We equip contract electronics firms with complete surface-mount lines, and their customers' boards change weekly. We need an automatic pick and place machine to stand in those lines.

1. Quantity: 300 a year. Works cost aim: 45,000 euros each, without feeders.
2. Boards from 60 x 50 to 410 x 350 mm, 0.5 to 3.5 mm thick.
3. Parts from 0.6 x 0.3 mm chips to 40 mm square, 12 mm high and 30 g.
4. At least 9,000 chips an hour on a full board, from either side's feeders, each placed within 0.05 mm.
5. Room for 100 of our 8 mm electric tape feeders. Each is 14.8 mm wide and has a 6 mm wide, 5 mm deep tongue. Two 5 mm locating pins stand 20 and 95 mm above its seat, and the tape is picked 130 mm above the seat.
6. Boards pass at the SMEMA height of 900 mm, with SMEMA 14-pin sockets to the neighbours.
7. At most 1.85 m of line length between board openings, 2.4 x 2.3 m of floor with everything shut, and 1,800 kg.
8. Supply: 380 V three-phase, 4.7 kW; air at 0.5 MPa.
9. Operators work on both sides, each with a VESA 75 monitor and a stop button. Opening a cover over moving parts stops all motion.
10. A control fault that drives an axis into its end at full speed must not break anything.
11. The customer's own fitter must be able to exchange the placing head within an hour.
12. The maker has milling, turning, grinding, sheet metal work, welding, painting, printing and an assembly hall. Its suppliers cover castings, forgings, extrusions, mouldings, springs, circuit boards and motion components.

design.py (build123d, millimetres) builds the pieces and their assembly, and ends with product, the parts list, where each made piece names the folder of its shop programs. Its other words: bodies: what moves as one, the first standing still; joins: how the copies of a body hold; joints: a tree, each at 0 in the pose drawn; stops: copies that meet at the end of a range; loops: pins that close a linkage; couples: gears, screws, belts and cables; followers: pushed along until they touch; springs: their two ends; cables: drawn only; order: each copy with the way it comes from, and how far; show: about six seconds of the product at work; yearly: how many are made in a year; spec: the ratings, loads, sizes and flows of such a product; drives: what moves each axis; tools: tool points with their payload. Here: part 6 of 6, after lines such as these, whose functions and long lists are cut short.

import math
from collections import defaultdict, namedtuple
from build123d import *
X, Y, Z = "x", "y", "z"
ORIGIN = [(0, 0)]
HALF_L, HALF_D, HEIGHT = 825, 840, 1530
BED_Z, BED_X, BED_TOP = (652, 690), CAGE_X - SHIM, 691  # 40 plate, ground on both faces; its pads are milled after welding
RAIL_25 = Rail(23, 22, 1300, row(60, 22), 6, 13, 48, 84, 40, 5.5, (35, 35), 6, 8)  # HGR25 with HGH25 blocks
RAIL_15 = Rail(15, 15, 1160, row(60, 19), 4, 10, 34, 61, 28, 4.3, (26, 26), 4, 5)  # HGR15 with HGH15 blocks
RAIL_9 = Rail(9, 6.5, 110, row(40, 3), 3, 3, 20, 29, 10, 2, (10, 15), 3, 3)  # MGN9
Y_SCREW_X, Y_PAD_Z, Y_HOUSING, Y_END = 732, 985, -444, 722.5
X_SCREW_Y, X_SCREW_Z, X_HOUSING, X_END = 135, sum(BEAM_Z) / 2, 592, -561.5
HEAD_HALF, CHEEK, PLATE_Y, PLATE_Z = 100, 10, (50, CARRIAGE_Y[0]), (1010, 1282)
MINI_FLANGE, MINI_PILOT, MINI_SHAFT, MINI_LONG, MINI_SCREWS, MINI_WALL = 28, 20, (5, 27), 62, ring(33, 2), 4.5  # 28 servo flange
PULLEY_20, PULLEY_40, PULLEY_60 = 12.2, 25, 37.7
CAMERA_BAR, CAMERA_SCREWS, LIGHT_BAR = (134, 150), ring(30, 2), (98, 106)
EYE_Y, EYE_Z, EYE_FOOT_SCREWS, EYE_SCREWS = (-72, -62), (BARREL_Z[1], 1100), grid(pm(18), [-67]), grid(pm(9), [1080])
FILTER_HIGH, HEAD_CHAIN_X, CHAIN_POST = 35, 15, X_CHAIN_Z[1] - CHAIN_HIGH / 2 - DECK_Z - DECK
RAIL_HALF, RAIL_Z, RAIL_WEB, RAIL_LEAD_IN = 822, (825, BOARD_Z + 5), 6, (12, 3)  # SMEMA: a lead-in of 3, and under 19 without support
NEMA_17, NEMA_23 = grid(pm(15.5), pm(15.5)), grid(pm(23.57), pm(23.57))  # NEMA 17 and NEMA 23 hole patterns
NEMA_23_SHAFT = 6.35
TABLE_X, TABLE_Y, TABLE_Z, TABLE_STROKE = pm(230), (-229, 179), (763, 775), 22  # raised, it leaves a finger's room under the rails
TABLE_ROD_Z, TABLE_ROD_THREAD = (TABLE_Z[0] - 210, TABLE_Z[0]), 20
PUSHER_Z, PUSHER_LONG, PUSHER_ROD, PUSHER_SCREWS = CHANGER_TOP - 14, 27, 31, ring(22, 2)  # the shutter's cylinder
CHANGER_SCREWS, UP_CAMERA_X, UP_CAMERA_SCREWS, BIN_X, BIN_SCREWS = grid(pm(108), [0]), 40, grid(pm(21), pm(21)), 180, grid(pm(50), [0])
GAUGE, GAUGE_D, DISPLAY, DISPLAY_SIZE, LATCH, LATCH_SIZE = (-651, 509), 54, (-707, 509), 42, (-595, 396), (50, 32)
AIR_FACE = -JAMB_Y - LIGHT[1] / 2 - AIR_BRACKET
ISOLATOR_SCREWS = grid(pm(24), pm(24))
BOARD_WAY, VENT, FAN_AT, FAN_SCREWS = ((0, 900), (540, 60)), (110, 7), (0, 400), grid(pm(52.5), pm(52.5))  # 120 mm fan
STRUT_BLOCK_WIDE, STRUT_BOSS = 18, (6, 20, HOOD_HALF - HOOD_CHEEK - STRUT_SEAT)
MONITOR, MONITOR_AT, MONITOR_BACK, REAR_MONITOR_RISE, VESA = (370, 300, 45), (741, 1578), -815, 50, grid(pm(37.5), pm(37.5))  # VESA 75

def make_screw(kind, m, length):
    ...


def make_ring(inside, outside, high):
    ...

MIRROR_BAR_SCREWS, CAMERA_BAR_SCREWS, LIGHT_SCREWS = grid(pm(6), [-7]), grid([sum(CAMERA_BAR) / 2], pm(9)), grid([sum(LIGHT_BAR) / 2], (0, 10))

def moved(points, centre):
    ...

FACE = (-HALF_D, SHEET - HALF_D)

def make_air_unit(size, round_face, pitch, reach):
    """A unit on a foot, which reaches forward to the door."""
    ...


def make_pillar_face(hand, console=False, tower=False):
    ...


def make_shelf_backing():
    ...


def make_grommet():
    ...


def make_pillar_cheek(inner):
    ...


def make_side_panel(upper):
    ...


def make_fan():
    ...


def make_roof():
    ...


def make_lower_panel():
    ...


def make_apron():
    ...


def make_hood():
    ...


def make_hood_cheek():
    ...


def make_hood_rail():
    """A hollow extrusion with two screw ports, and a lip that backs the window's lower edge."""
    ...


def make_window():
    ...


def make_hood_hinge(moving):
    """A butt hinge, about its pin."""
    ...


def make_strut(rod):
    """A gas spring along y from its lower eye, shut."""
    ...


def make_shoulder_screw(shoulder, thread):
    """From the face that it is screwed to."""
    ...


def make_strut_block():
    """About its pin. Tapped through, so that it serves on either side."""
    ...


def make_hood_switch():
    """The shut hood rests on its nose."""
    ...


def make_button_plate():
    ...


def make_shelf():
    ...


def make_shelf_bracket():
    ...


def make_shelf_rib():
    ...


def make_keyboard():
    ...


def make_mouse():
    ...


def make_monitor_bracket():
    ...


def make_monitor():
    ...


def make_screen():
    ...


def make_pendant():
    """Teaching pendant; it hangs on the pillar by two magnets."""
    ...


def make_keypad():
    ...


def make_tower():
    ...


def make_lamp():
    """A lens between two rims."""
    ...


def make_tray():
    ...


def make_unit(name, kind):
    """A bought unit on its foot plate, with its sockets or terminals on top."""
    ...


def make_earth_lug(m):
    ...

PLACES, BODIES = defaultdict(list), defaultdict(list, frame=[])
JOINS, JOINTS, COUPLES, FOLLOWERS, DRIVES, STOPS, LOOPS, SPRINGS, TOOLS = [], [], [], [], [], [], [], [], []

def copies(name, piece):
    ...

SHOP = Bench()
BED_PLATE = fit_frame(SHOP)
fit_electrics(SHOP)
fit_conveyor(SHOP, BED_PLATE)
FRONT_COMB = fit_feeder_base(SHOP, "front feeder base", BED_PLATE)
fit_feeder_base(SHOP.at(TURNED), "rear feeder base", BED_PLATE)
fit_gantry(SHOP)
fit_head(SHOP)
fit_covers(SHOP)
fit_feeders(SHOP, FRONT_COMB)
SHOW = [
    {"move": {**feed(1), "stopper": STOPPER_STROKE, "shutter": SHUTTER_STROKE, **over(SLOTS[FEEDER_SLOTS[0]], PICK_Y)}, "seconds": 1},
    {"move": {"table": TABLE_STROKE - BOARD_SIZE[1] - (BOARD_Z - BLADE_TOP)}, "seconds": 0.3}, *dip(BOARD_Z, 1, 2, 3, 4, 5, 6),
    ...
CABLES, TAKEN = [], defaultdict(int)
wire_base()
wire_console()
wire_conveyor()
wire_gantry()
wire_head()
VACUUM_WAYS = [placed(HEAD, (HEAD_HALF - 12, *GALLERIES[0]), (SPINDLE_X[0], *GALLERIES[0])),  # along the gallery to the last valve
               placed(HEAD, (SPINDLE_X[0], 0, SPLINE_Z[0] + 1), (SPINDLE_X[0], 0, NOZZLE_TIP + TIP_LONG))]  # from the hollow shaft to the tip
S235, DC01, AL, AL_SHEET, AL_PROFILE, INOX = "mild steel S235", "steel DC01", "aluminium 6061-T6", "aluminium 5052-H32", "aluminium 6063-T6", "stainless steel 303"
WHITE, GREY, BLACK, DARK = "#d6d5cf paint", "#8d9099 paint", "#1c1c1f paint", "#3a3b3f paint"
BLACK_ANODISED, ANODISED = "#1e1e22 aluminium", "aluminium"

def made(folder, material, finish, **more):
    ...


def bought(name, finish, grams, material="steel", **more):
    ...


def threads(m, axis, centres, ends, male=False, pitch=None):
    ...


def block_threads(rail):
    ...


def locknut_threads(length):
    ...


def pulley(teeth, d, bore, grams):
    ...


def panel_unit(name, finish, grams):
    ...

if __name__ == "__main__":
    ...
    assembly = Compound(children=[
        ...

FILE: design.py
        *copies("Pressure switch", make_air_unit(DISPLAY_SIZE, False, 42, AIR_FACE + HALF_D)),  # Pressure switch
        *copies("Door catch", make_air_unit(16, False, 20, AIR_FACE - FACE[1])),  # Door catch
        *copies("Console pillar", make_pillar_face(1, console=True)),  # Console pillar
        *copies("Tower pillar", make_pillar_face(-1, tower=True)),  # Tower pillar
        *copies("Plain pillar", make_pillar_face(-1)),  # Plain pillar
        *copies("Shelf backing", make_shelf_backing()),  # Shelf backing
        *copies("Grommet", make_grommet()),  # Grommet
        *copies("Inner cheek", make_pillar_cheek(True)),  # Inner cheek
        *copies("Outer cheek", make_pillar_cheek(False)),  # Outer cheek
        *copies("Upper side panel", make_side_panel(True)),  # Upper side panel
        *copies("Lower side panel", make_side_panel(False)),  # Lower side panel
        *copies("Fan", make_fan()),  # Fan
        *copies("Roof", make_roof()),  # Roof
        *copies("Lower panel", make_lower_panel()),  # Lower panel
        *copies("Apron", make_apron()),  # Apron
        *copies("Hood", make_hood()),  # Hood
        *copies("Hood cheek", make_hood_cheek()),  # Hood cheek
        *copies("Hood rail", make_hood_rail()),  # Hood rail
        *copies("Window", make_window()),  # Window
        *copies("Hood hinge", make_hood_hinge(False)),  # Hood hinge
        *copies("Hood hinge leaf", make_hood_hinge(True)),  # Hood hinge leaf
        *copies("Gas spring", make_strut(False)),  # Gas spring
        *copies("Gas spring rod", make_strut(True)),  # Gas spring rod
        *copies("Strut pin", make_shoulder_screw(10, 9.5)),  # Strut pin
        *copies("Strut block", make_strut_block()),  # Strut block
        *copies("Strut boss", make_ring(*STRUT_BOSS)),  # Strut boss
        *copies("Hood switch", make_hood_switch()),  # Hood switch
        *copies("Button plate", make_button_plate()),  # Button plate
        *copies("Shelf", make_shelf()),  # Shelf
        *copies("Shelf bracket", make_shelf_bracket()),  # Shelf bracket
        *copies("Shelf rib", make_shelf_rib()),  # Shelf rib
        *copies("Keyboard", make_keyboard()),  # Keyboard
        *copies("Mouse", make_mouse()),  # Mouse
        *copies("Monitor bracket", make_monitor_bracket()),  # Monitor bracket
        *copies("Monitor", make_monitor()),  # Monitor
        *copies("Screen", make_screen()),  # Screen
        *copies("Pendant case", make_pendant()),  # Pendant case
        *copies("Keypad", make_keypad()),  # Keypad
        *copies("Signal tower", make_tower()),  # Signal tower
        *copies("Green lamp", make_lamp()),  # Green lamp
        *copies("Amber lamp", make_lamp()),  # Amber lamp
        *copies("Red lamp", make_lamp()),  # Red lamp
        *copies("Electrics tray", make_tray()),  # Electrics tray
        *copies("Computer", make_unit("Computer", "box")),  # Computer
        *copies("Servo drive", make_unit("Servo drive", "fins")),  # Servo drive
        *copies("Head drive rack", make_unit("Head drive rack", "fins")),  # Head drive rack
        *copies("Stepper drive rack", make_unit("Stepper drive rack", "fins")),  # Stepper drive rack
        *copies("Logic supply", make_unit("Logic supply", "box")),  # Logic supply
        *copies("Motor supply", make_unit("Motor supply", "box")),  # Motor supply
        *copies("Breaker", make_unit("Breaker", "box")),  # Breaker
        *copies("Contactor", make_unit("Contactor", "box")),  # Contactor
        *copies("Safety relay", make_unit("Safety relay", "box")),  # Safety relay
        *copies("Terminal block", make_unit("Terminal block", "box")),  # Terminal block
        *copies("Fuse block", make_unit("Fuse block", "box")),  # Fuse block
        *copies("Camera supply", make_unit("Camera supply", "box")),  # Camera supply
        *copies("Dump valve", make_unit("Dump valve", "box")),  # Dump valve
        *copies("Valve island", make_unit("Valve island", "box")),  # Valve island
        *copies("Transformer", make_unit("Transformer", "coils")),  # Transformer
        *copies("Mains filter", make_unit("Mains filter", "box")),  # Mains filter
        *copies("Vacuum pump", make_unit("Vacuum pump", "pump")),  # Vacuum pump
        *copies("Earth lug M4", make_earth_lug(4)),  # Earth lug M4
        *copies("Earth lug M5", make_earth_lug(5)),  # Earth lug M5
        *copies("Button screw M3x6", make_screw("Button screw", 3, 6)),  # Button screw M3x6
        *copies("Button screw M3x8", make_screw("Button screw", 3, 8)),  # Button screw M3x8
        *copies("Button screw M4x8", make_screw("Button screw", 4, 8)),  # Button screw M4x8
        *copies("Button screw M4x10", make_screw("Button screw", 4, 10)),  # Button screw M4x10
        *copies("Button screw M4x12", make_screw("Button screw", 4, 12)),  # Button screw M4x12
        *copies("Button screw M5x10", make_screw("Button screw", 5, 10)),  # Button screw M5x10
        *copies("Button screw M5x12", make_screw("Button screw", 5, 12)),  # Button screw M5x12

        *copies("Button screw M5x16", make_screw("Button screw", 5, 16)),  # Button screw M5x16
        *copies("Screw M2x6", make_screw("Screw", 2, 6)),  # Screw M2x6
        *copies("Screw M3x6", make_screw("Screw", 3, 6)),  # Screw M3x6
        *copies("Screw M3x8", make_screw("Screw", 3, 8)),  # Screw M3x8
        *copies("Screw M3x10", make_screw("Screw", 3, 10)),  # Screw M3x10
        *copies("Screw M3x12", make_screw("Screw", 3, 12)),  # Screw M3x12
        *copies("Screw M3x16", make_screw("Screw", 3, 16)),  # Screw M3x16
        *copies("Screw M3x20", make_screw("Screw", 3, 20)),  # Screw M3x20
        *copies("Screw M3x30", make_screw("Screw", 3, 30)),  # Screw M3x30
        *copies("Screw M4x8", make_screw("Screw", 4, 8)),  # Screw M4x8
        *copies("Screw M4x10", make_screw("Screw", 4, 10)),  # Screw M4x10
        *copies("Screw M4x14", make_screw("Screw", 4, 14)),  # Screw M4x14
        *copies("Screw M4x16", make_screw("Screw", 4, 16)),  # Screw M4x16
        *copies("Screw M4x20", make_screw("Screw", 4, 20)),  # Screw M4x20
        *copies("Screw M4x25", make_screw("Screw", 4, 25)),  # Screw M4x25
        *copies("Screw M4x30", make_screw("Screw", 4, 30)),  # Screw M4x30
        *copies("Screw M5x8", make_screw("Screw", 5, 8)),  # Screw M5x8
        *copies("Screw M5x12", make_screw("Screw", 5, 12)),  # Screw M5x12
        *copies("Screw M5x16", make_screw("Screw", 5, 16)),  # Screw M5x16
        *copies("Screw M5x20", make_screw("Screw", 5, 20)),  # Screw M5x20
        *copies("Screw M5x25", make_screw("Screw", 5, 25)),  # Screw M5x25
        *copies("Screw M5x80", make_screw("Screw", 5, 80)),  # Screw M5x80
        *copies("Screw M6x12", make_screw("Screw", 6, 12)),  # Screw M6x12
        *copies("Screw M6x16", make_screw("Screw", 6, 16)),  # Screw M6x16
        *copies("Screw M6x25", make_screw("Screw", 6, 25)),  # Screw M6x25
        *copies("Screw M6x30", make_screw("Screw", 6, 30)),  # Screw M6x30
        *copies("Screw M6x35", make_screw("Screw", 6, 35)),  # Screw M6x35
        *copies("Screw M6x60", make_screw("Screw", 6, 60)),  # Screw M6x60
        *copies("Screw M6x65", make_screw("Screw", 6, 65)),  # Screw M6x65
        *copies("Screw M8x30", make_screw("Screw", 8, 30)),  # Screw M8x30
        *copies("Screw M8x35", make_screw("Screw", 8, 35)),  # Screw M8x35
        *copies("Screw M8x40", make_screw("Screw", 8, 40)),  # Screw M8x40
        *copies("Set screw M3x3", make_screw("Set screw", 3, 3)),  # Set screw M3x3
        *copies("Set screw M3x4", make_screw("Set screw", 3, 4)),  # Set screw M3x4
        *copies("Sunk screw M3x8", make_screw("Sunk screw", 3, 8)),  # Sunk screw M3x8
        *copies("Sunk screw M3x10", make_screw("Sunk screw", 3, 10)),  # Sunk screw M3x10
        *copies("Sunk screw M8x25", make_screw("Sunk screw", 8, 25)),  # Sunk screw M8x25
        *copies("Sunk screw M10x25", make_screw("Sunk screw", 10, 25)),  # Sunk screw M10x25
    ])

product = {
    "name": "SMT pick and place machine",
    "yearly": 300,
    "pieces": {
        "Inner ring 6803": {"bought": "BEARING 6803"},
        "Outer ring 6803": {"bought": "BEARING 6803"},
        "Inner ring 686": {"bought": "BEARING 686"},
        "Outer ring 686": {"bought": "BEARING 686"},
        "Inner ring 6000": {"bought": "BEARING 6000"},
        "Outer ring 6000": {"bought": "BEARING 6000"},
        "Nut M4": {"bought": "ISO4032 M4"},
        "Lock nut M4": {"bought": "ISO10511 M4"},
        "Lock nut M5": {"bought": "ISO7040 M5"},
        "Washer M3": {"bought": "ISO7089 M3"},
        "Wide washer M4": bought("mudguard washer 4.3 x 16 x 1", "zinc steel", 1.5),
        "Toothed washer M4": bought("toothed lock washer DIN 6797 for M4", "zinc steel", 0.15),
        "Washer M5": {"bought": "ISO7089 M5"},
        "Lock nut M24": {"bought": "ISO4035 M24"},
        "White stud": {"bought": "STUD M4x12", "finish": WHITE},
        "Grey stud": {"bought": "STUD M4x12", "finish": GREY},
        "Window stud": {"bought": "STUD M4x16", "finish": GREY},
        "Earth stud": {"bought": "STUD M4x12"},
        "Clinch nut M4": {"bought": "CLINCH M4"},
        "Standoff M3": {"bought": "STANDOFF M3x10"},
        "Dowel 1.5x8": {"bought": "ISO2338 1.5x8"},
        "Dowel 6x20": {"bought": "ISO2338 6x20"},
        "Dowel 8x70": {"bought": "ISO2338 8x70"},
        "Sill": made("sill", S235, WHITE),
        "Leg": made("leg", S235, WHITE),
        "Post": made("post", S235, WHITE),
        "Cross sill": made("cross_sill", S235, WHITE),
        "Cross tube": made("cross_tube", S235, WHITE),
        "Foot boss": made("foot_boss", S235, WHITE),
        "Levelling foot": bought("levelling foot M24 x 120, pad 112", "black rubber", 1500, threads=threads(24, Z, ORIGIN, (32, 120), True, 3)),
        "Bed": made("bed", S235, WHITE),
        "Right girder": made("right_girder", S235, DARK),
        "Left girder": made("left_girder", S235, DARK),
        "Rail bar": made("rail_bar", S235, DARK),
        "Upright": made("upright", S235, WHITE),
        "Side rail": made("side_rail", S235, WHITE),
        "Top rail": made("top_rail", S235, WHITE),
        "Jamb foot": made("jamb_foot", S235, WHITE),
        "Cage shim": bought("shim washer 6.6 x 22 x 2", "zinc steel", 5.4),
        "Roof tube": made("roof_tube", S235, WHITE),
        "Roof arm": made("roof_arm", S235, WHITE),
        "Jamb": made("jamb", S235, WHITE),
        "Door jamb": made("door_jamb", S235, WHITE),
        "Stanchion": made("stanchion", S235, WHITE),
        "Y rail": bought("linear guide HGR25 x 1300, two blocks", "steel", 4170),
        "Y block": bought("linear guide HGR25 x 1300, two blocks", "steel", 510, threads=block_threads(RAIL_25)),
        "X rail": bought("linear guide HGR15 x 1160, two blocks", "steel", 1680),
        "X block": bought("linear guide HGR15 x 1160, two blocks", "steel", 180, threads=block_threads(RAIL_15)),
        "Y screw": bought("ground ball screw 25 x 30 with preloaded nut", "steel", 4500, threads=locknut_threads(Y_END - Y_HOUSING)),
        "Y nut": bought("ground ball screw 25 x 30 with preloaded nut", "steel", 750),
        "X screw": bought("ground ball screw 20 x 40 with preloaded nut", "steel", 2900, threads=locknut_threads(X_HOUSING - X_END)),
        "X nut": bought("ground ball screw 20 x 40 with preloaded nut", "steel", 420),
        "Bumper": bought("urethane spring 47 x 27 x 70, 90 Shore A", "#c8781e rubber", 90, "rubber"),
        "Inner ring 7202": bought("angular contact ball bearing 7202, 15 x 35 x 11", "steel", 14),
        "Outer ring 7202": bought("angular contact ball bearing 7202, 15 x 35 x 11", "steel", 31),
        "Drive housing": made("drive_housing", AL, ANODISED),
        "Bearing cap": made("bearing_cap", "steel C45", "blackened steel"),
        "Bearing locknut": bought("precision locknut M15 x 1", "blackened steel", 25, threads=threads(15, Z, ORIGIN, (0, 13), pitch=1)),
        "Coupling": bought("disc coupling 40 x 36, clamp hubs 12 and 19", "aluminium", 110, "aluminium"),
        "Y motor": bought("AC servo motor 200 V 1 kW, 3.2 Nm, flange 80, absolute encoder", "black paint", 2810),
        "Y motor shaft": bought("AC servo motor 200 V 1 kW, 3.2 Nm, flange 80, absolute encoder", "steel", 190),
        "X motor": bought("AC servo motor 200 V 750 W, 2.4 Nm, flange 80, absolute encoder", "black paint", 2110),
        "X motor shaft": bought("AC servo motor 200 V 750 W, 2.4 Nm, flange 80, absolute encoder", "steel", 190),
        "End block": made("end_block", AL, BLACK_ANODISED),
        "Home sensor": bought("all-metal proximity sensor, 4 mm, 24 V PNP with plug", "#d8a818 plastic", 10, "ABS"),
        "Y nut bracket": made("y_nut_bracket", AL, ANODISED),
        "Right beam foot": made("right_beam_foot", AL, ANODISED),
        "Left beam foot": made("left_beam_foot", AL, ANODISED),
        "X beam": made("x_beam", "aluminium A356", BLACK),
        "X nut bracket": made("x_nut_bracket", AL, BLACK_ANODISED),
        "Carriage": made("carriage", AL, BLACK_ANODISED),
        "Sensor flag": made("sensor_flag", DC01, "zinc steel"),
        "Flag spacer": bought("spacer 3.2 x 7 x 10", "zinc steel", 2.4),
        "X chain tray": made("x_chain_tray", AL_SHEET, BLACK_ANODISED),
        "Y chain tray": made("y_chain_tray", DC01, DARK),
        "Chain mast": made("chain_mast", DC01, DARK),
        "Chain end": bought("drag chain end bracket 36 x 70 with strain relief", "black plastic", 35, "PA6"),
        "X chain": bought("drag chain 36 x 70, radius 87, 900 long", "black plastic", 730, "PA6"),
        "Y chain": bought("drag chain 36 x 70, radius 87, 910 long", "black plastic", 740, "PA6"),
        "Chain post": bought("hexagon spacer M5 x 55, tapped at both ends", "aluminium", 6, "aluminium", threads=threads(5, Z, ORIGIN, (0, 15)) + threads(5, Z, ORIGIN, (CHAIN_POST, CHAIN_POST - 15))),
        "Head plate": made("head_plate", AL, BLACK_ANODISED),
        "Spindle housing": made("spindle_housing", AL, BLACK_ANODISED),
        "Right head cheek": made("right_head_cheek", AL, BLACK_ANODISED),
        "Left head cheek": made("left_head_cheek", AL, BLACK_ANODISED),
        "Spline sleeve": made("spline_sleeve", INOX, "stainless steel"),
        "Spline shaft": bought("hollow ball spline 6 x 215 with nut, ends ground to order", "steel", 38),
        "Spline nut": bought("hollow ball spline 6 x 215 with nut, ends ground to order", "steel", 17),
        "Pulley 20T": pulley(20, PULLEY_20, 5, 5),
        "Sleeve pulley": pulley(40, PULLEY_40, 17, 13),
        "Mirror pulley": pulley(60, PULLEY_60, 6, 52),
        "R belt": bought("timing belt 2GT 6 x 188", "black rubber", 2, "rubber"),
        "Z belt": bought("timing belt 2GT 6 x 470", "black rubber", 4, "rubber"),
        "Mirror belt": bought("timing belt 2GT 6 x 278", "black rubber", 2, "rubber"),
        "Head motor": bought("servo motor 48 V 30 W, 0.1 Nm, flange 28, multi-turn absolute encoder", "black paint", 191, threads=threads(3, Z, MINI_SCREWS, (0, -6))),
        "Head motor shaft": bought("servo motor 48 V 30 W, 0.1 Nm, flange 28, multi-turn absolute encoder", "steel", 9),
        "Z idler stud": bought("ball-bearing idler 20T on an M4 stud", "steel", 8, threads=threads(4, Z, ORIGIN, (0, -8), True)),
        "Z idler": bought("ball-bearing idler 20T on an M4 stud", "aluminium", 4, "aluminium"),
        "Z rail": bought("miniature linear guide MGN9 x 110", "steel", 42),
        "Z block": bought("miniature linear guide MGN9 x 110", "steel", 16, threads=block_threads(RAIL_9)),
        "Z slider": made("z_slider", AL, ANODISED),
        "Belt clamp": made("belt_clamp", "stainless steel 304", "stainless steel"),
        "Spindle collar": made("spindle_collar", INOX, "stainless steel"),
        "Return spring": made("return_spring", "spring steel", "steel"),
        "Holder spring": made("holder_spring", "spring steel", "steel"),
        "Stop bar": made("stop_bar", AL, BLACK_ANODISED),
        "Buffer": bought("urethane buffer 8 x 8 on an M3 stud", "#c8781e rubber", 0.8, "rubber", threads=threads(3, Z, ORIGIN, (0, -6), True)),
        "Nozzle holder": made("nozzle_holder", INOX, "stainless steel"),
        "Nozzle": made("nozzle", INOX, "blackened steel"),
        "Large nozzle": made("large_nozzle", INOX, "blackened steel"),
        "Fine tip": bought("antistatic zirconia nozzle tip 0.5, bore 0.2", "black ceramic", 0.2, "ceramic"),
        "Chip tip": bought("antistatic zirconia nozzle tip 0.75, bore 0.38", "black ceramic", 0.2, "ceramic"),
        "Medium tip": bought("antistatic zirconia nozzle tip 1.2, bore 0.65", "black ceramic", 0.2, "ceramic"),
        "Wide tip": bought("antistatic zirconia nozzle tip 2.2, bore 1.4", "black ceramic", 0.2, "ceramic"),
        "Nozzle ring": {"bought": "ORING 5.4x1"},
        "Swivel": bought("sealed rotary push-in fitting, 6 shaft to 4 tube", "nickel", 9, "brass"),
        "Z motor plate": made("z_motor_plate", AL, BLACK_ANODISED),
        "Mirror bar": made("mirror_bar", AL, BLACK_ANODISED),
        "Mirror": bought("front-coated mirror 176 x 30 x 3", "chrome", 40, "glass"),
        "Mirror arm": made("mirror_arm", AL, BLACK_ANODISED),
        "Mirror shaft": made("mirror_shaft", INOX, "stainless steel"),
        "Park lever": made("park_lever", AL, BLACK_ANODISED),
        "Lever post": bought("spring post M3, 11 high", "stainless steel", 0.9, threads=threads(3, Z, ORIGIN, (0, -6), True)),
        "Spring anchor": bought("spring post M3, 20 high", "stainless steel", 2.2, threads=threads(3, Z, ORIGIN, (0, -6), True)),
        "Park spring": made("park_spring", "spring steel", "steel"),
        "Camera bar": made("camera_bar", AL, BLACK_ANODISED),
        "Head camera": bought("camera 12 V with lens, 25 mm field", "black paint", 75, "aluminium", threads=threads(3, Y, CAMERA_SCREWS, (0, 6))),
        "Camera cover": made("camera_cover", AL_SHEET, ANODISED),
        "Light bar": bought("red LED light 24 V 6 W with six rings and plug", "#a02020 plastic", 38, "PC", threads=[t for side in (-1, 1) for t in threads(3, X, LIGHT_SCREWS, (side * HEAD_HALF, side * (HEAD_HALF - 7)))]),
        "Manifold": made("manifold", AL_PROFILE, ANODISED),
        "Valve": bought("vacuum and release valve 24 V 2 x 1 W, shut at rest, with timed blow-off and vacuum sensor", "#3c8ed0 plastic", 22, "PBT-GF30"),
        "Valve coil": bought("vacuum and release valve 24 V 2 x 1 W, shut at rest, with timed blow-off and vacuum sensor", "black plastic", 25, "PBT-GF30"),
        "Vacuum filter": bought("in-line vacuum filter 10 um, M5 to 4 tube", "#d0d0cc plastic", 5, "PC", threads=threads(5, Z, ORIGIN, (0, -5), True)),
        "Supply fitting": bought("push-in fitting M8 for 8 tube", "nickel", 12, "brass", threads=threads(8, Z, ORIGIN, (0, -5), True)),
        "Gallery plug": bought("sealing plug M8", "nickel", 6, "brass", threads=threads(8, Z, ORIGIN, (0, -5), True)),
        "Fiducial bracket": made("fiducial_bracket", AL, ANODISED),
        "Fiducial camera": bought("camera 12 V with lens and LED ring light", "#a8a8ac paint", 160, "aluminium", threads=threads(3, Y, EYE_SCREWS, (EYE_Y[0], EYE_Y[0] - 7))),
        "Front housing": made("front_housing", AL_SHEET, BLACK),
        "Head deck": made("head_deck", AL_SHEET, ANODISED),
        "Head cover": made("head_cover", AL_SHEET, DARK),
        "Head cover face": made("head_cover_face", AL_SHEET, DARK),
        "IO board": made("io_board", "FR4", "green plastic"),
        "Head connector": bought("modular keyed connector for motors, cameras, bus and air, 60 V 10 A", "#77787c plastic", 140, "PA6"),
        "Conveyor rail": made("conveyor_rail", AL_PROFILE, ANODISED),
        "Board lip": made("board_lip", "stainless steel 304", "stainless steel"),
        "Clamp blade": made("clamp_blade", "stainless steel 304", "stainless steel"),
        "Guide bush": made("guide_bush", "brass C360", "brass"),
        "Belt guide": made("belt_guide", "stainless steel 304", "stainless steel"),
        "Board belt": bought("antistatic flat belt 3 x 1 x 1120, semi-elastic fabric back, 1.5 N/mm at 1%, stretched on by 2%", "#1f8a5a rubber", 4, "TPU"),
        "Belt idler stud": bought("ball-bearing idler 16 on an M4 stud", "steel", 1.7, threads=threads(4, Z, ORIGIN, (0, -RAIL_WEB), True)),
        "Belt idler": bought("ball-bearing idler 16 on an M4 stud", "blackened steel", 5),
        "Belt pulley": made("belt_pulley", AL, ANODISED),
        "Belt motor": bought("stepper motor NEMA 17, 48 V 1.5 A, 0.45 Nm", "black paint", 282, threads=threads(3, Z, NEMA_17, (0, -6))),
        "Belt motor shaft": bought("stepper motor NEMA 17, 48 V 1.5 A, 0.45 Nm", "steel", 8),
        "Width motor": bought("stepper motor NEMA 23, 48 V 2.8 A, 1.1 Nm", "black paint", 692, threads=threads(4, Z, NEMA_23, (0, -6))),
        "Width motor shaft": bought("stepper motor NEMA 23, 48 V 2.8 A, 1.1 Nm", "steel", 8),
        "Board sensor": bought("side-looking photo sensor with background suppression, 70 mm, 24 V PNP with plug", "black plastic", 10, "ABS"),
        "Stopper cylinder": bought("air cylinder, bore 10, stroke 25, with two reed switches", "aluminium", 35, "aluminium"),
        "Stopper rod": bought("air cylinder, bore 10, stroke 25, with two reed switches", "steel", 10),
        "Conveyor stand": made("conveyor_stand", AL, ANODISED),
        "Rail carriage": made("rail_carriage", AL, ANODISED),
        "Lead screw": bought("lead screw Tr16 x 4 with bronze nut", "steel", 700),
        "Lead nut": bought("lead screw Tr16 x 4 with bronze nut", "brass", 90, "phosphor bronze"),
        "Width shaft": bought("hardened ground shaft 16 x 494", "chrome", 780),
        "Ball bush": bought("linear ball bush LM16UU", "steel", 70),
        "Stop collar 16": bought("clamp collar 16 x 30 x 11", "blackened steel", 42),
        "Lead pulley": pulley(40, PULLEY_40, 8, 21),
        "Width pulley": pulley(20, PULLEY_20, NEMA_23_SHAFT, 5),
        "Link belt": bought("timing belt 2GT 6 x 1462", "black rubber", 12, "rubber"),
        "Width belt": bought("timing belt 2GT 6 x 310", "black rubber", 3, "rubber"),
        "Width motor bracket": made("width_motor_bracket", DC01, "zinc steel"),
        "Jockey bracket": made("jockey_bracket", DC01, "zinc steel"),
        "Pin table": made("pin_table", S235, "nickel"),
        "Lift cylinder": bought("compact air cylinder, bore 50, stroke 22, with two reed switches", "aluminium", 480, "aluminium"),
        "Lift rod": bought("compact air cylinder, bore 50, stroke 22, with two reed switches", "chrome", 150, threads=threads(8, Z, ORIGIN, (TABLE_Z[0] - BED_Z[1], TABLE_Z[0] - BED_Z[1] - 18))),
        "Table rod": bought("hardened ground shaft 30 x 210, one end tapped M10", "chrome", 1150, threads=threads(10, Z, ORIGIN, (TABLE_Z[0], TABLE_Z[0] - TABLE_ROD_THREAD))),
        "Flanged bush": bought("long flanged linear ball bush LMF30LUU", "steel", 680),
        "Support pin": bought("rigid board support pin on a magnet foot, 20 x 108", "steel", 65),
        "Magnet": {"bought": "MAGNET 12x3"},
        "Work board": bought("customer's circuit board 460 x 400", "#1d7a3c plastic", 540, "FR4", prop=True),
        "Station bridge": made("station_bridge", AL, BLACK_ANODISED),
        "Nozzle changer": made("nozzle_changer", AL, BLACK_ANODISED),
        "Changer post": made("changer_post", AL, BLACK_ANODISED),
        "Shutter": made("shutter", "stainless steel 304", "stainless steel"),
        "Shutter pin": bought("shoulder screw 4 x 2, M3", "stainless steel", 1.3, threads=threads(3, Z, ORIGIN, (0, -5), True)),
        "Shutter cylinder": bought("compact air cylinder, bore 12, stroke 10, with two reed switches", "aluminium", 32, "aluminium"),
        "Shutter rod": bought("compact air cylinder, bore 12, stroke 10, with two reed switches", "chrome", 6, threads=threads(3, Z, ORIGIN, (PUSHER_ROD, PUSHER_ROD - 6))),
        "Fixed camera": bought("camera 12 V with lens and square LED light, 45 mm field", "black paint", 380, "aluminium", inside="#c02020 plastic", threads=threads(4, Z, UP_CAMERA_SCREWS, (0, 9))),
        "Reject bin": made("reject_bin", "stainless steel 304", "stainless steel"),
        "Feeder bearer": made("feeder_bearer", S235, "blackened steel"),
        "Feeder plate": made("feeder_plate", AL, "#77736c aluminium"),
        "Feeder wall": made("feeder_wall", AL, "#a59c94 aluminium"),
        "Wear strip": made("wear_strip", "stainless steel 304", "stainless steel"),
        "Contact rail": bought("contact rail for 60 feeders, 24 V 5 A and bus", "#55565c plastic", 60, "FR4"),
        "Clamp bar": made("clamp_bar", AL, BLACK_ANODISED),
        "Clamp comb": made("clamp_comb", "brass C260", "brass"),
        "Feeder guard": made("feeder_guard", AL, "#23263a aluminium"),
        "Feeder beam sensor": bought("through-beam sensor 24 V with plug", "black plastic", 10, "ABS"),
        "Small feeder": bought("electric tape feeder 24 V, 8 mm, for 178 reels, with sprung catch", "#55565c steel", 1100, "aluminium"),
        "Small reel holder": bought("electric tape feeder 24 V, 8 mm, for 178 reels, with sprung catch", "stainless steel", 200, "aluminium"),
        "Large feeder": bought("electric tape feeder 24 V, 8 mm, for 330 reels, with sprung catch", "#55565c steel", 1300, "aluminium"),
        "Large reel holder": bought("electric tape feeder 24 V, 8 mm, for 330 reels, with sprung catch", "stainless steel", 450, "aluminium"),
        "Door pillar": made("door_pillar", DC01, WHITE),
        "Isolator pillar": made("isolator_pillar", DC01, WHITE),
        "Service pillar": made("service_pillar", DC01, WHITE),
        "Air pillar": made("air_pillar", DC01, WHITE),
        "Isolator plate": made("isolator_plate", DC01, GREY),
        "Service plate": made("service_plate", DC01, GREY),
        "Air plate": made("air_plate", DC01, GREY),
        "Panel nut": bought("ring nut M22 x 1", "black plastic", 2, "PA6", threads=threads(22, Z, ORIGIN, (0, 5), pitch=1)),
        "Red button": panel_unit("push button 22 mm, 24 V, red", "#b01820 plastic", 25),
        "Green button": panel_unit("lit push button 22 mm, 24 V, green", "#58d0a0 plastic", 25),
        "White button": panel_unit("lit push button 22 mm, 24 V, white", "white plastic", 25),
        "Yellow button": panel_unit("push button 22 mm, 24 V, yellow", "#d8a818 plastic", 25),
        "Grey button": panel_unit("push button 22 mm, 24 V, grey", "#b4b4bc plastic", 25),
        "Stop button": panel_unit("emergency stop button 22 mm, two break contacts", "#b01820 plastic", 60),
        "Stop collar": bought("emergency stop button 22 mm, two break contacts", "#d8a818 plastic", 6, "ABS"),
        "Key switch": panel_unit("key switch 22 mm, 24 V", "#55565c plastic", 45),
        "Key": bought("key switch 22 mm, 24 V", "black plastic", 8, "brass"),
        "Key tag": bought("key tag 22 x 52", "white plastic", 3, "PP"),
        "Mains inlet": bought("flanged mains inlet, 3 phases and earth, 415 V 25 A", "#4a5238 paint", 110, "PA6"),
        "Line socket": bought("SMEMA socket, CPC shell 17, 14 pins, square flange", "black plastic", 25, "PA6"),
        "Air inlet": panel_unit("bulkhead push-in fitting for 12 tube", "nickel", 70),
        "Console socket": panel_unit("panel socket for keyboard, mouse and pendant", "black plastic", 30),
        "Isolator": bought("rotary isolator, 3 poles, 415 V 32 A", "#d8a818 plastic", 190, "PA6", threads=threads(22, Z, ORIGIN, (0, -12), True, 1) + threads(4, Z, ISOLATOR_SCREWS, (0, 6.5))),
        "Isolator knob": bought("rotary isolator, 3 poles, 415 V 32 A", "#b01820 plastic", 35, "PA6"),
        "Flush pull": bought("snap-in flush pull 134 x 92", "black plastic", 60, "ABS"),
        "Pull flap": bought("snap-in flush pull 134 x 92", "#d6d5cf plastic", 12, "ABS"),
        "Door pull": bought("snap-in flush pull 50 x 32", "black plastic", 8, "ABS"),
        "Data port": bought("snap-in data socket", "black plastic", 10, "ABS"),
        "Door": made("door", DC01, WHITE),
        "Door hinge": bought("concealed weld-on hinge 40", WHITE, 40, DC01),
        "Door hinge leaf": bought("concealed weld-on hinge 40", WHITE, 12, DC01),
        "Air bracket": made("air_bracket", S235, "zinc steel"),
        "Regulator": bought("filter regulator 0.7 MPa with gauge", "black plastic", 380, "aluminium"),
        "Gauge dial": bought("filter regulator 0.7 MPa with gauge", "white plastic", 3, "PC"),
        "Gauge needle": bought("filter regulator 0.7 MPa with gauge", "black plastic", 0.1, "aluminium"),
        "Pressure switch": bought("digital pressure switch 24 V", "black plastic", 80, "ABS", inside="#8a9440 plastic"),
        "Door catch": bought("magnetic door catch", "black plastic", 30, "ABS"),
        "Console pillar": made("console_pillar", DC01, WHITE),
        "Tower pillar": made("tower_pillar", DC01, WHITE),
        "Plain pillar": made("plain_pillar", DC01, WHITE),
        "Shelf backing": made("shelf_backing", S235, WHITE),
        "Grommet": bought("snap bushing for a 30 hole", "black plastic", 2, "PA6"),
        "Inner cheek": made("inner_cheek", DC01, WHITE),
        "Outer cheek": made("outer_cheek", DC01, WHITE),
        "Upper side panel": made("upper_side_panel", DC01, WHITE),
        "Lower side panel": made("lower_side_panel", DC01, WHITE),
        "Fan": bought("fan 120 mm, 24 V 5 W, with guard", "black plastic", 180, "PBT-GF30", threads=threads(4, Z, FAN_SCREWS, (0, 25))),
        "Roof": made("roof", DC01, WHITE),
        "Lower panel": made("lower_panel", DC01, WHITE),
        "Apron": made("apron", DC01, WHITE),
        "Hood": made("hood", DC01, GREY),
        "Hood cheek": made("hood_cheek", DC01, GREY),
        "Hood rail": made("hood_rail", AL_PROFILE, GREY),
        "Window": made("window", "PC", "clear"),
        "Hood hinge": bought("butt hinge 60 x 64", "stainless steel", 70),
        "Hood hinge leaf": bought("butt hinge 60 x 64", "stainless steel", 55),
        "Gas spring": bought("gas spring 8/18, 250 N, stroke 150", "black paint", 190),
        "Gas spring rod": bought("gas spring 8/18, 250 N, stroke 150", "chrome", 90),
        "Strut pin": bought("shoulder screw 8 x 10, M6, class 12.9", "zinc steel", 11, threads=threads(6, Z, ORIGIN, (0, -9.5), True)),
        "Strut block": made("strut_block", S235, "zinc steel"),
        "Strut boss": made("strut_boss", S235, GREY),
        "Hood switch": bought("safety door switch 24 V, two contacts, with buffer", "black plastic", 70, "PA6"),
        "Button plate": made("button_plate", DC01, GREY),
        "Shelf": made("shelf", DC01, WHITE),
        "Shelf bracket": made("shelf_bracket", S235, WHITE),
        "Shelf rib": made("shelf_rib", S235, WHITE),
        "Keyboard": bought("compact USB keyboard", "#e4e3dc plastic", 420, "ABS"),
        "Mouse": bought("USB mouse", "black plastic", 90, "ABS"),
        "Monitor bracket": made("monitor_bracket", S235, WHITE),
        "Monitor": bought("17 inch monitor 12 V 25 W, VESA 75", "#bdbcb4 plastic", 2600, "ABS", threads=threads(4, Y, moved(VESA, (0, 12)), (0, -9))),
        "Screen": bought("17 inch monitor 12 V 25 W, VESA 75", "#f2f5fa plastic", 600, "glass"),
        "Pendant case": made("pendant_case", "ABS", "#e4e3dc plastic"),
        "Keypad": bought("keypad module 5 V, ten keys", "#2c4a78 plastic", 70, "ABS"),
        "Signal tower": panel_unit("signal tower 24 V, three LED lamps, on a pole", "#e4e3dc plastic", 320),
        "Green lamp": bought("signal tower 24 V, three LED lamps, on a pole", "#58d0a0 plastic", 40, "PC"),
        "Amber lamp": bought("signal tower 24 V, three LED lamps, on a pole", "#e08a20 plastic", 40, "PC"),
        "Red lamp": bought("signal tower 24 V, three LED lamps, on a pole", "#b01820 plastic", 40, "PC"),
        "Electrics tray": made("electrics_tray", S235, "zinc steel"),
        "Computer": bought("industrial computer 200 V 250 W with motion and image cards", "#b8b6ac paint", 11000),
        "Servo drive": bought("servo drive 200 V 1 kW, 17 A peak, with dynamic brake", "#2a2a2e plastic", 1700, "aluminium"),
        "Head drive rack": bought("servo drive for ten axes, 48 V 4 A peak each", "#55565c paint", 3200, "aluminium"),
        "Stepper drive rack": bought("stepper drive for seven axes, 48 V 3 A each", "black paint", 1500, "aluminium"),
        "Logic supply": bought("power supply 200 V to 24 V 20 A, fused", "aluminium", 1100, "aluminium"),
        "Motor supply": bought("power supply 200 V to 48 V 20 A, fused", "aluminium", 1600, "aluminium"),
        "Breaker": bought("circuit breaker, 3 poles, 415 V 16 A", "white plastic", 380, "PA6"),
        "Contactor": bought("contactor, 3 poles, 25 A, coil 24 V", "#77787c plastic", 480, "PA6"),
        "Safety relay": bought("safety relay 24 V, two channels, manual reset", "#d8a818 plastic", 200, "PA6"),
        "Terminal block": bought("terminal block 32 A with earth bar", "#77787c plastic", 350, "PA6"),
        "Fuse block": bought("electronic fuse block 24 V, ten channels set from 1 to 5 A", "#77787c plastic", 260, "PA6"),
        "Camera supply": bought("power supply 200 V to 12 V 12.5 A, fused", "aluminium", 650, "aluminium"),
        "Dump valve": bought("safety dump valve 3/2, 24 V, vents without power, soft start", "#d0d0cc plastic", 420, "aluminium"),
        "Valve island": bought("valve island, three 5/2 valves 24 V 1 W and a 0.5 bar regulator", "#d0d0cc plastic", 600, "aluminium"),
        "Transformer": bought("three-phase transformer 5 kVA, 200 to 415 V in, 200 V out", "#5a5048 paint", 58000),
        "Mains filter": bought("three-phase mains filter 415 V 20 A", "zinc steel", 1400),
        "Vacuum pump": bought("dry vacuum pump 200 V 300 W on rubber mounts", "#5c6f80 paint", 13000, "aluminium"),
        "Earth lug M4": bought("ring terminal M4 for the earth wire", "copper", 2, "copper"),
        "Earth lug M5": bought("ring terminal M5 for the earth wire", "copper", 2, "copper"),
        "Button screw M3x6": {"bought": "ISO7380 M3x6"},
        "Button screw M3x8": {"bought": "ISO7380 M3x8"},
        "Button screw M4x8": {"bought": "ISO7380 M4x8"},
        "Button screw M4x10": {"bought": "ISO7380 M4x10"},
        "Button screw M4x12": {"bought": "ISO7380 M4x12"},
        "Button screw M5x10": {"bought": "ISO7380 M5x10"},
        "Button screw M5x12": {"bought": "ISO7380 M5x12"},
        "Button screw M5x16": {"bought": "ISO7380 M5x16"},
        "Screw M2x6": {"bought": "ISO4762 M2x6"},
        "Screw M3x6": {"bought": "ISO4762 M3x6"},
        "Screw M3x8": {"bought": "ISO4762 M3x8"},
        "Screw M3x10": {"bought": "ISO4762 M3x10"},
        "Screw M3x12": {"bought": "ISO4762 M3x12"},
        "Screw M3x16": {"bought": "ISO4762 M3x16"},
        "Screw M3x20": {"bought": "ISO4762 M3x20"},
        "Screw M3x30": {"bought": "ISO4762 M3x30"},
        "Screw M4x8": {"bought": "ISO4762 M4x8"},
        "Screw M4x10": {"bought": "ISO4762 M4x10"},
        "Screw M4x14": {"bought": "ISO4762 M4x14"},
        "Screw M4x16": {"bought": "ISO4762 M4x16"},
        "Screw M4x20": {"bought": "ISO4762 M4x20"},
        "Screw M4x25": {"bought": "ISO4762 M4x25"},
        "Screw M4x30": {"bought": "ISO4762 M4x30"},
        "Screw M5x8": {"bought": "ISO4762 M5x8"},
        "Screw M5x12": {"bought": "ISO4762 M5x12"},
        "Screw M5x16": {"bought": "ISO4762 M5x16"},
        "Screw M5x20": {"bought": "ISO4762 M5x20"},
        "Screw M5x25": {"bought": "ISO4762 M5x25"},
        "Screw M5x80": {"bought": "ISO4762 M5x80"},
        "Screw M6x12": {"bought": "ISO4762 M6x12"},
        "Screw M6x16": {"bought": "ISO4762 M6x16"},
        "Screw M6x25": {"bought": "ISO4762 M6x25"},
        "Screw M6x30": {"bought": "ISO4762 M6x30"},
        "Screw M6x35": {"bought": "ISO4762 M6x35"},
        "Screw M6x60": {"bought": "ISO4762 M6x60"},
        "Screw M6x65": {"bought": "ISO4762 M6x65"},
        "Screw M8x30": {"bought": "ISO4762 M8x30"},
        "Screw M8x35": {"bought": "ISO4762 M8x35"},
        "Screw M8x40": {"bought": "ISO4762 M8x40"},
        "Set screw M3x3": {"bought": "ISO4026 M3x3"},
        "Set screw M3x4": {"bought": "ISO4026 M3x4"},
        "Sunk screw M3x8": {"bought": "ISO10642 M3x8"},
        "Sunk screw M3x10": {"bought": "ISO10642 M3x10"},
        "Sunk screw M8x25": {"bought": "ISO10642 M8x25"},
        "Sunk screw M10x25": {"bought": "ISO10642 M10x25"},
    },
    "bodies": dict(BODIES),
    "joins": JOINS,
    "joints": JOINTS,
    "stops": STOPS,
    "loops": LOOPS,
    "couples": COUPLES,
    "followers": FOLLOWERS,
    "springs": SPRINGS,
    "drives": DRIVES,
    "tools": TOOLS,
    "order": SHOP.steps,
    "cables": CABLES,
    "show": SHOW,
    "spec": {"size": [None, None, 1950], "grams": 1600000, "volts": 380, "watts": 4700, "mates": [["Monitor bracket-1", "VESA 75"]],
             "flows": [{"of": "air", "bar": 0.8, "in": inlet, "out": outlet, "bore": 1.2} for inlet, outlet in VACUUM_WAYS]},
}
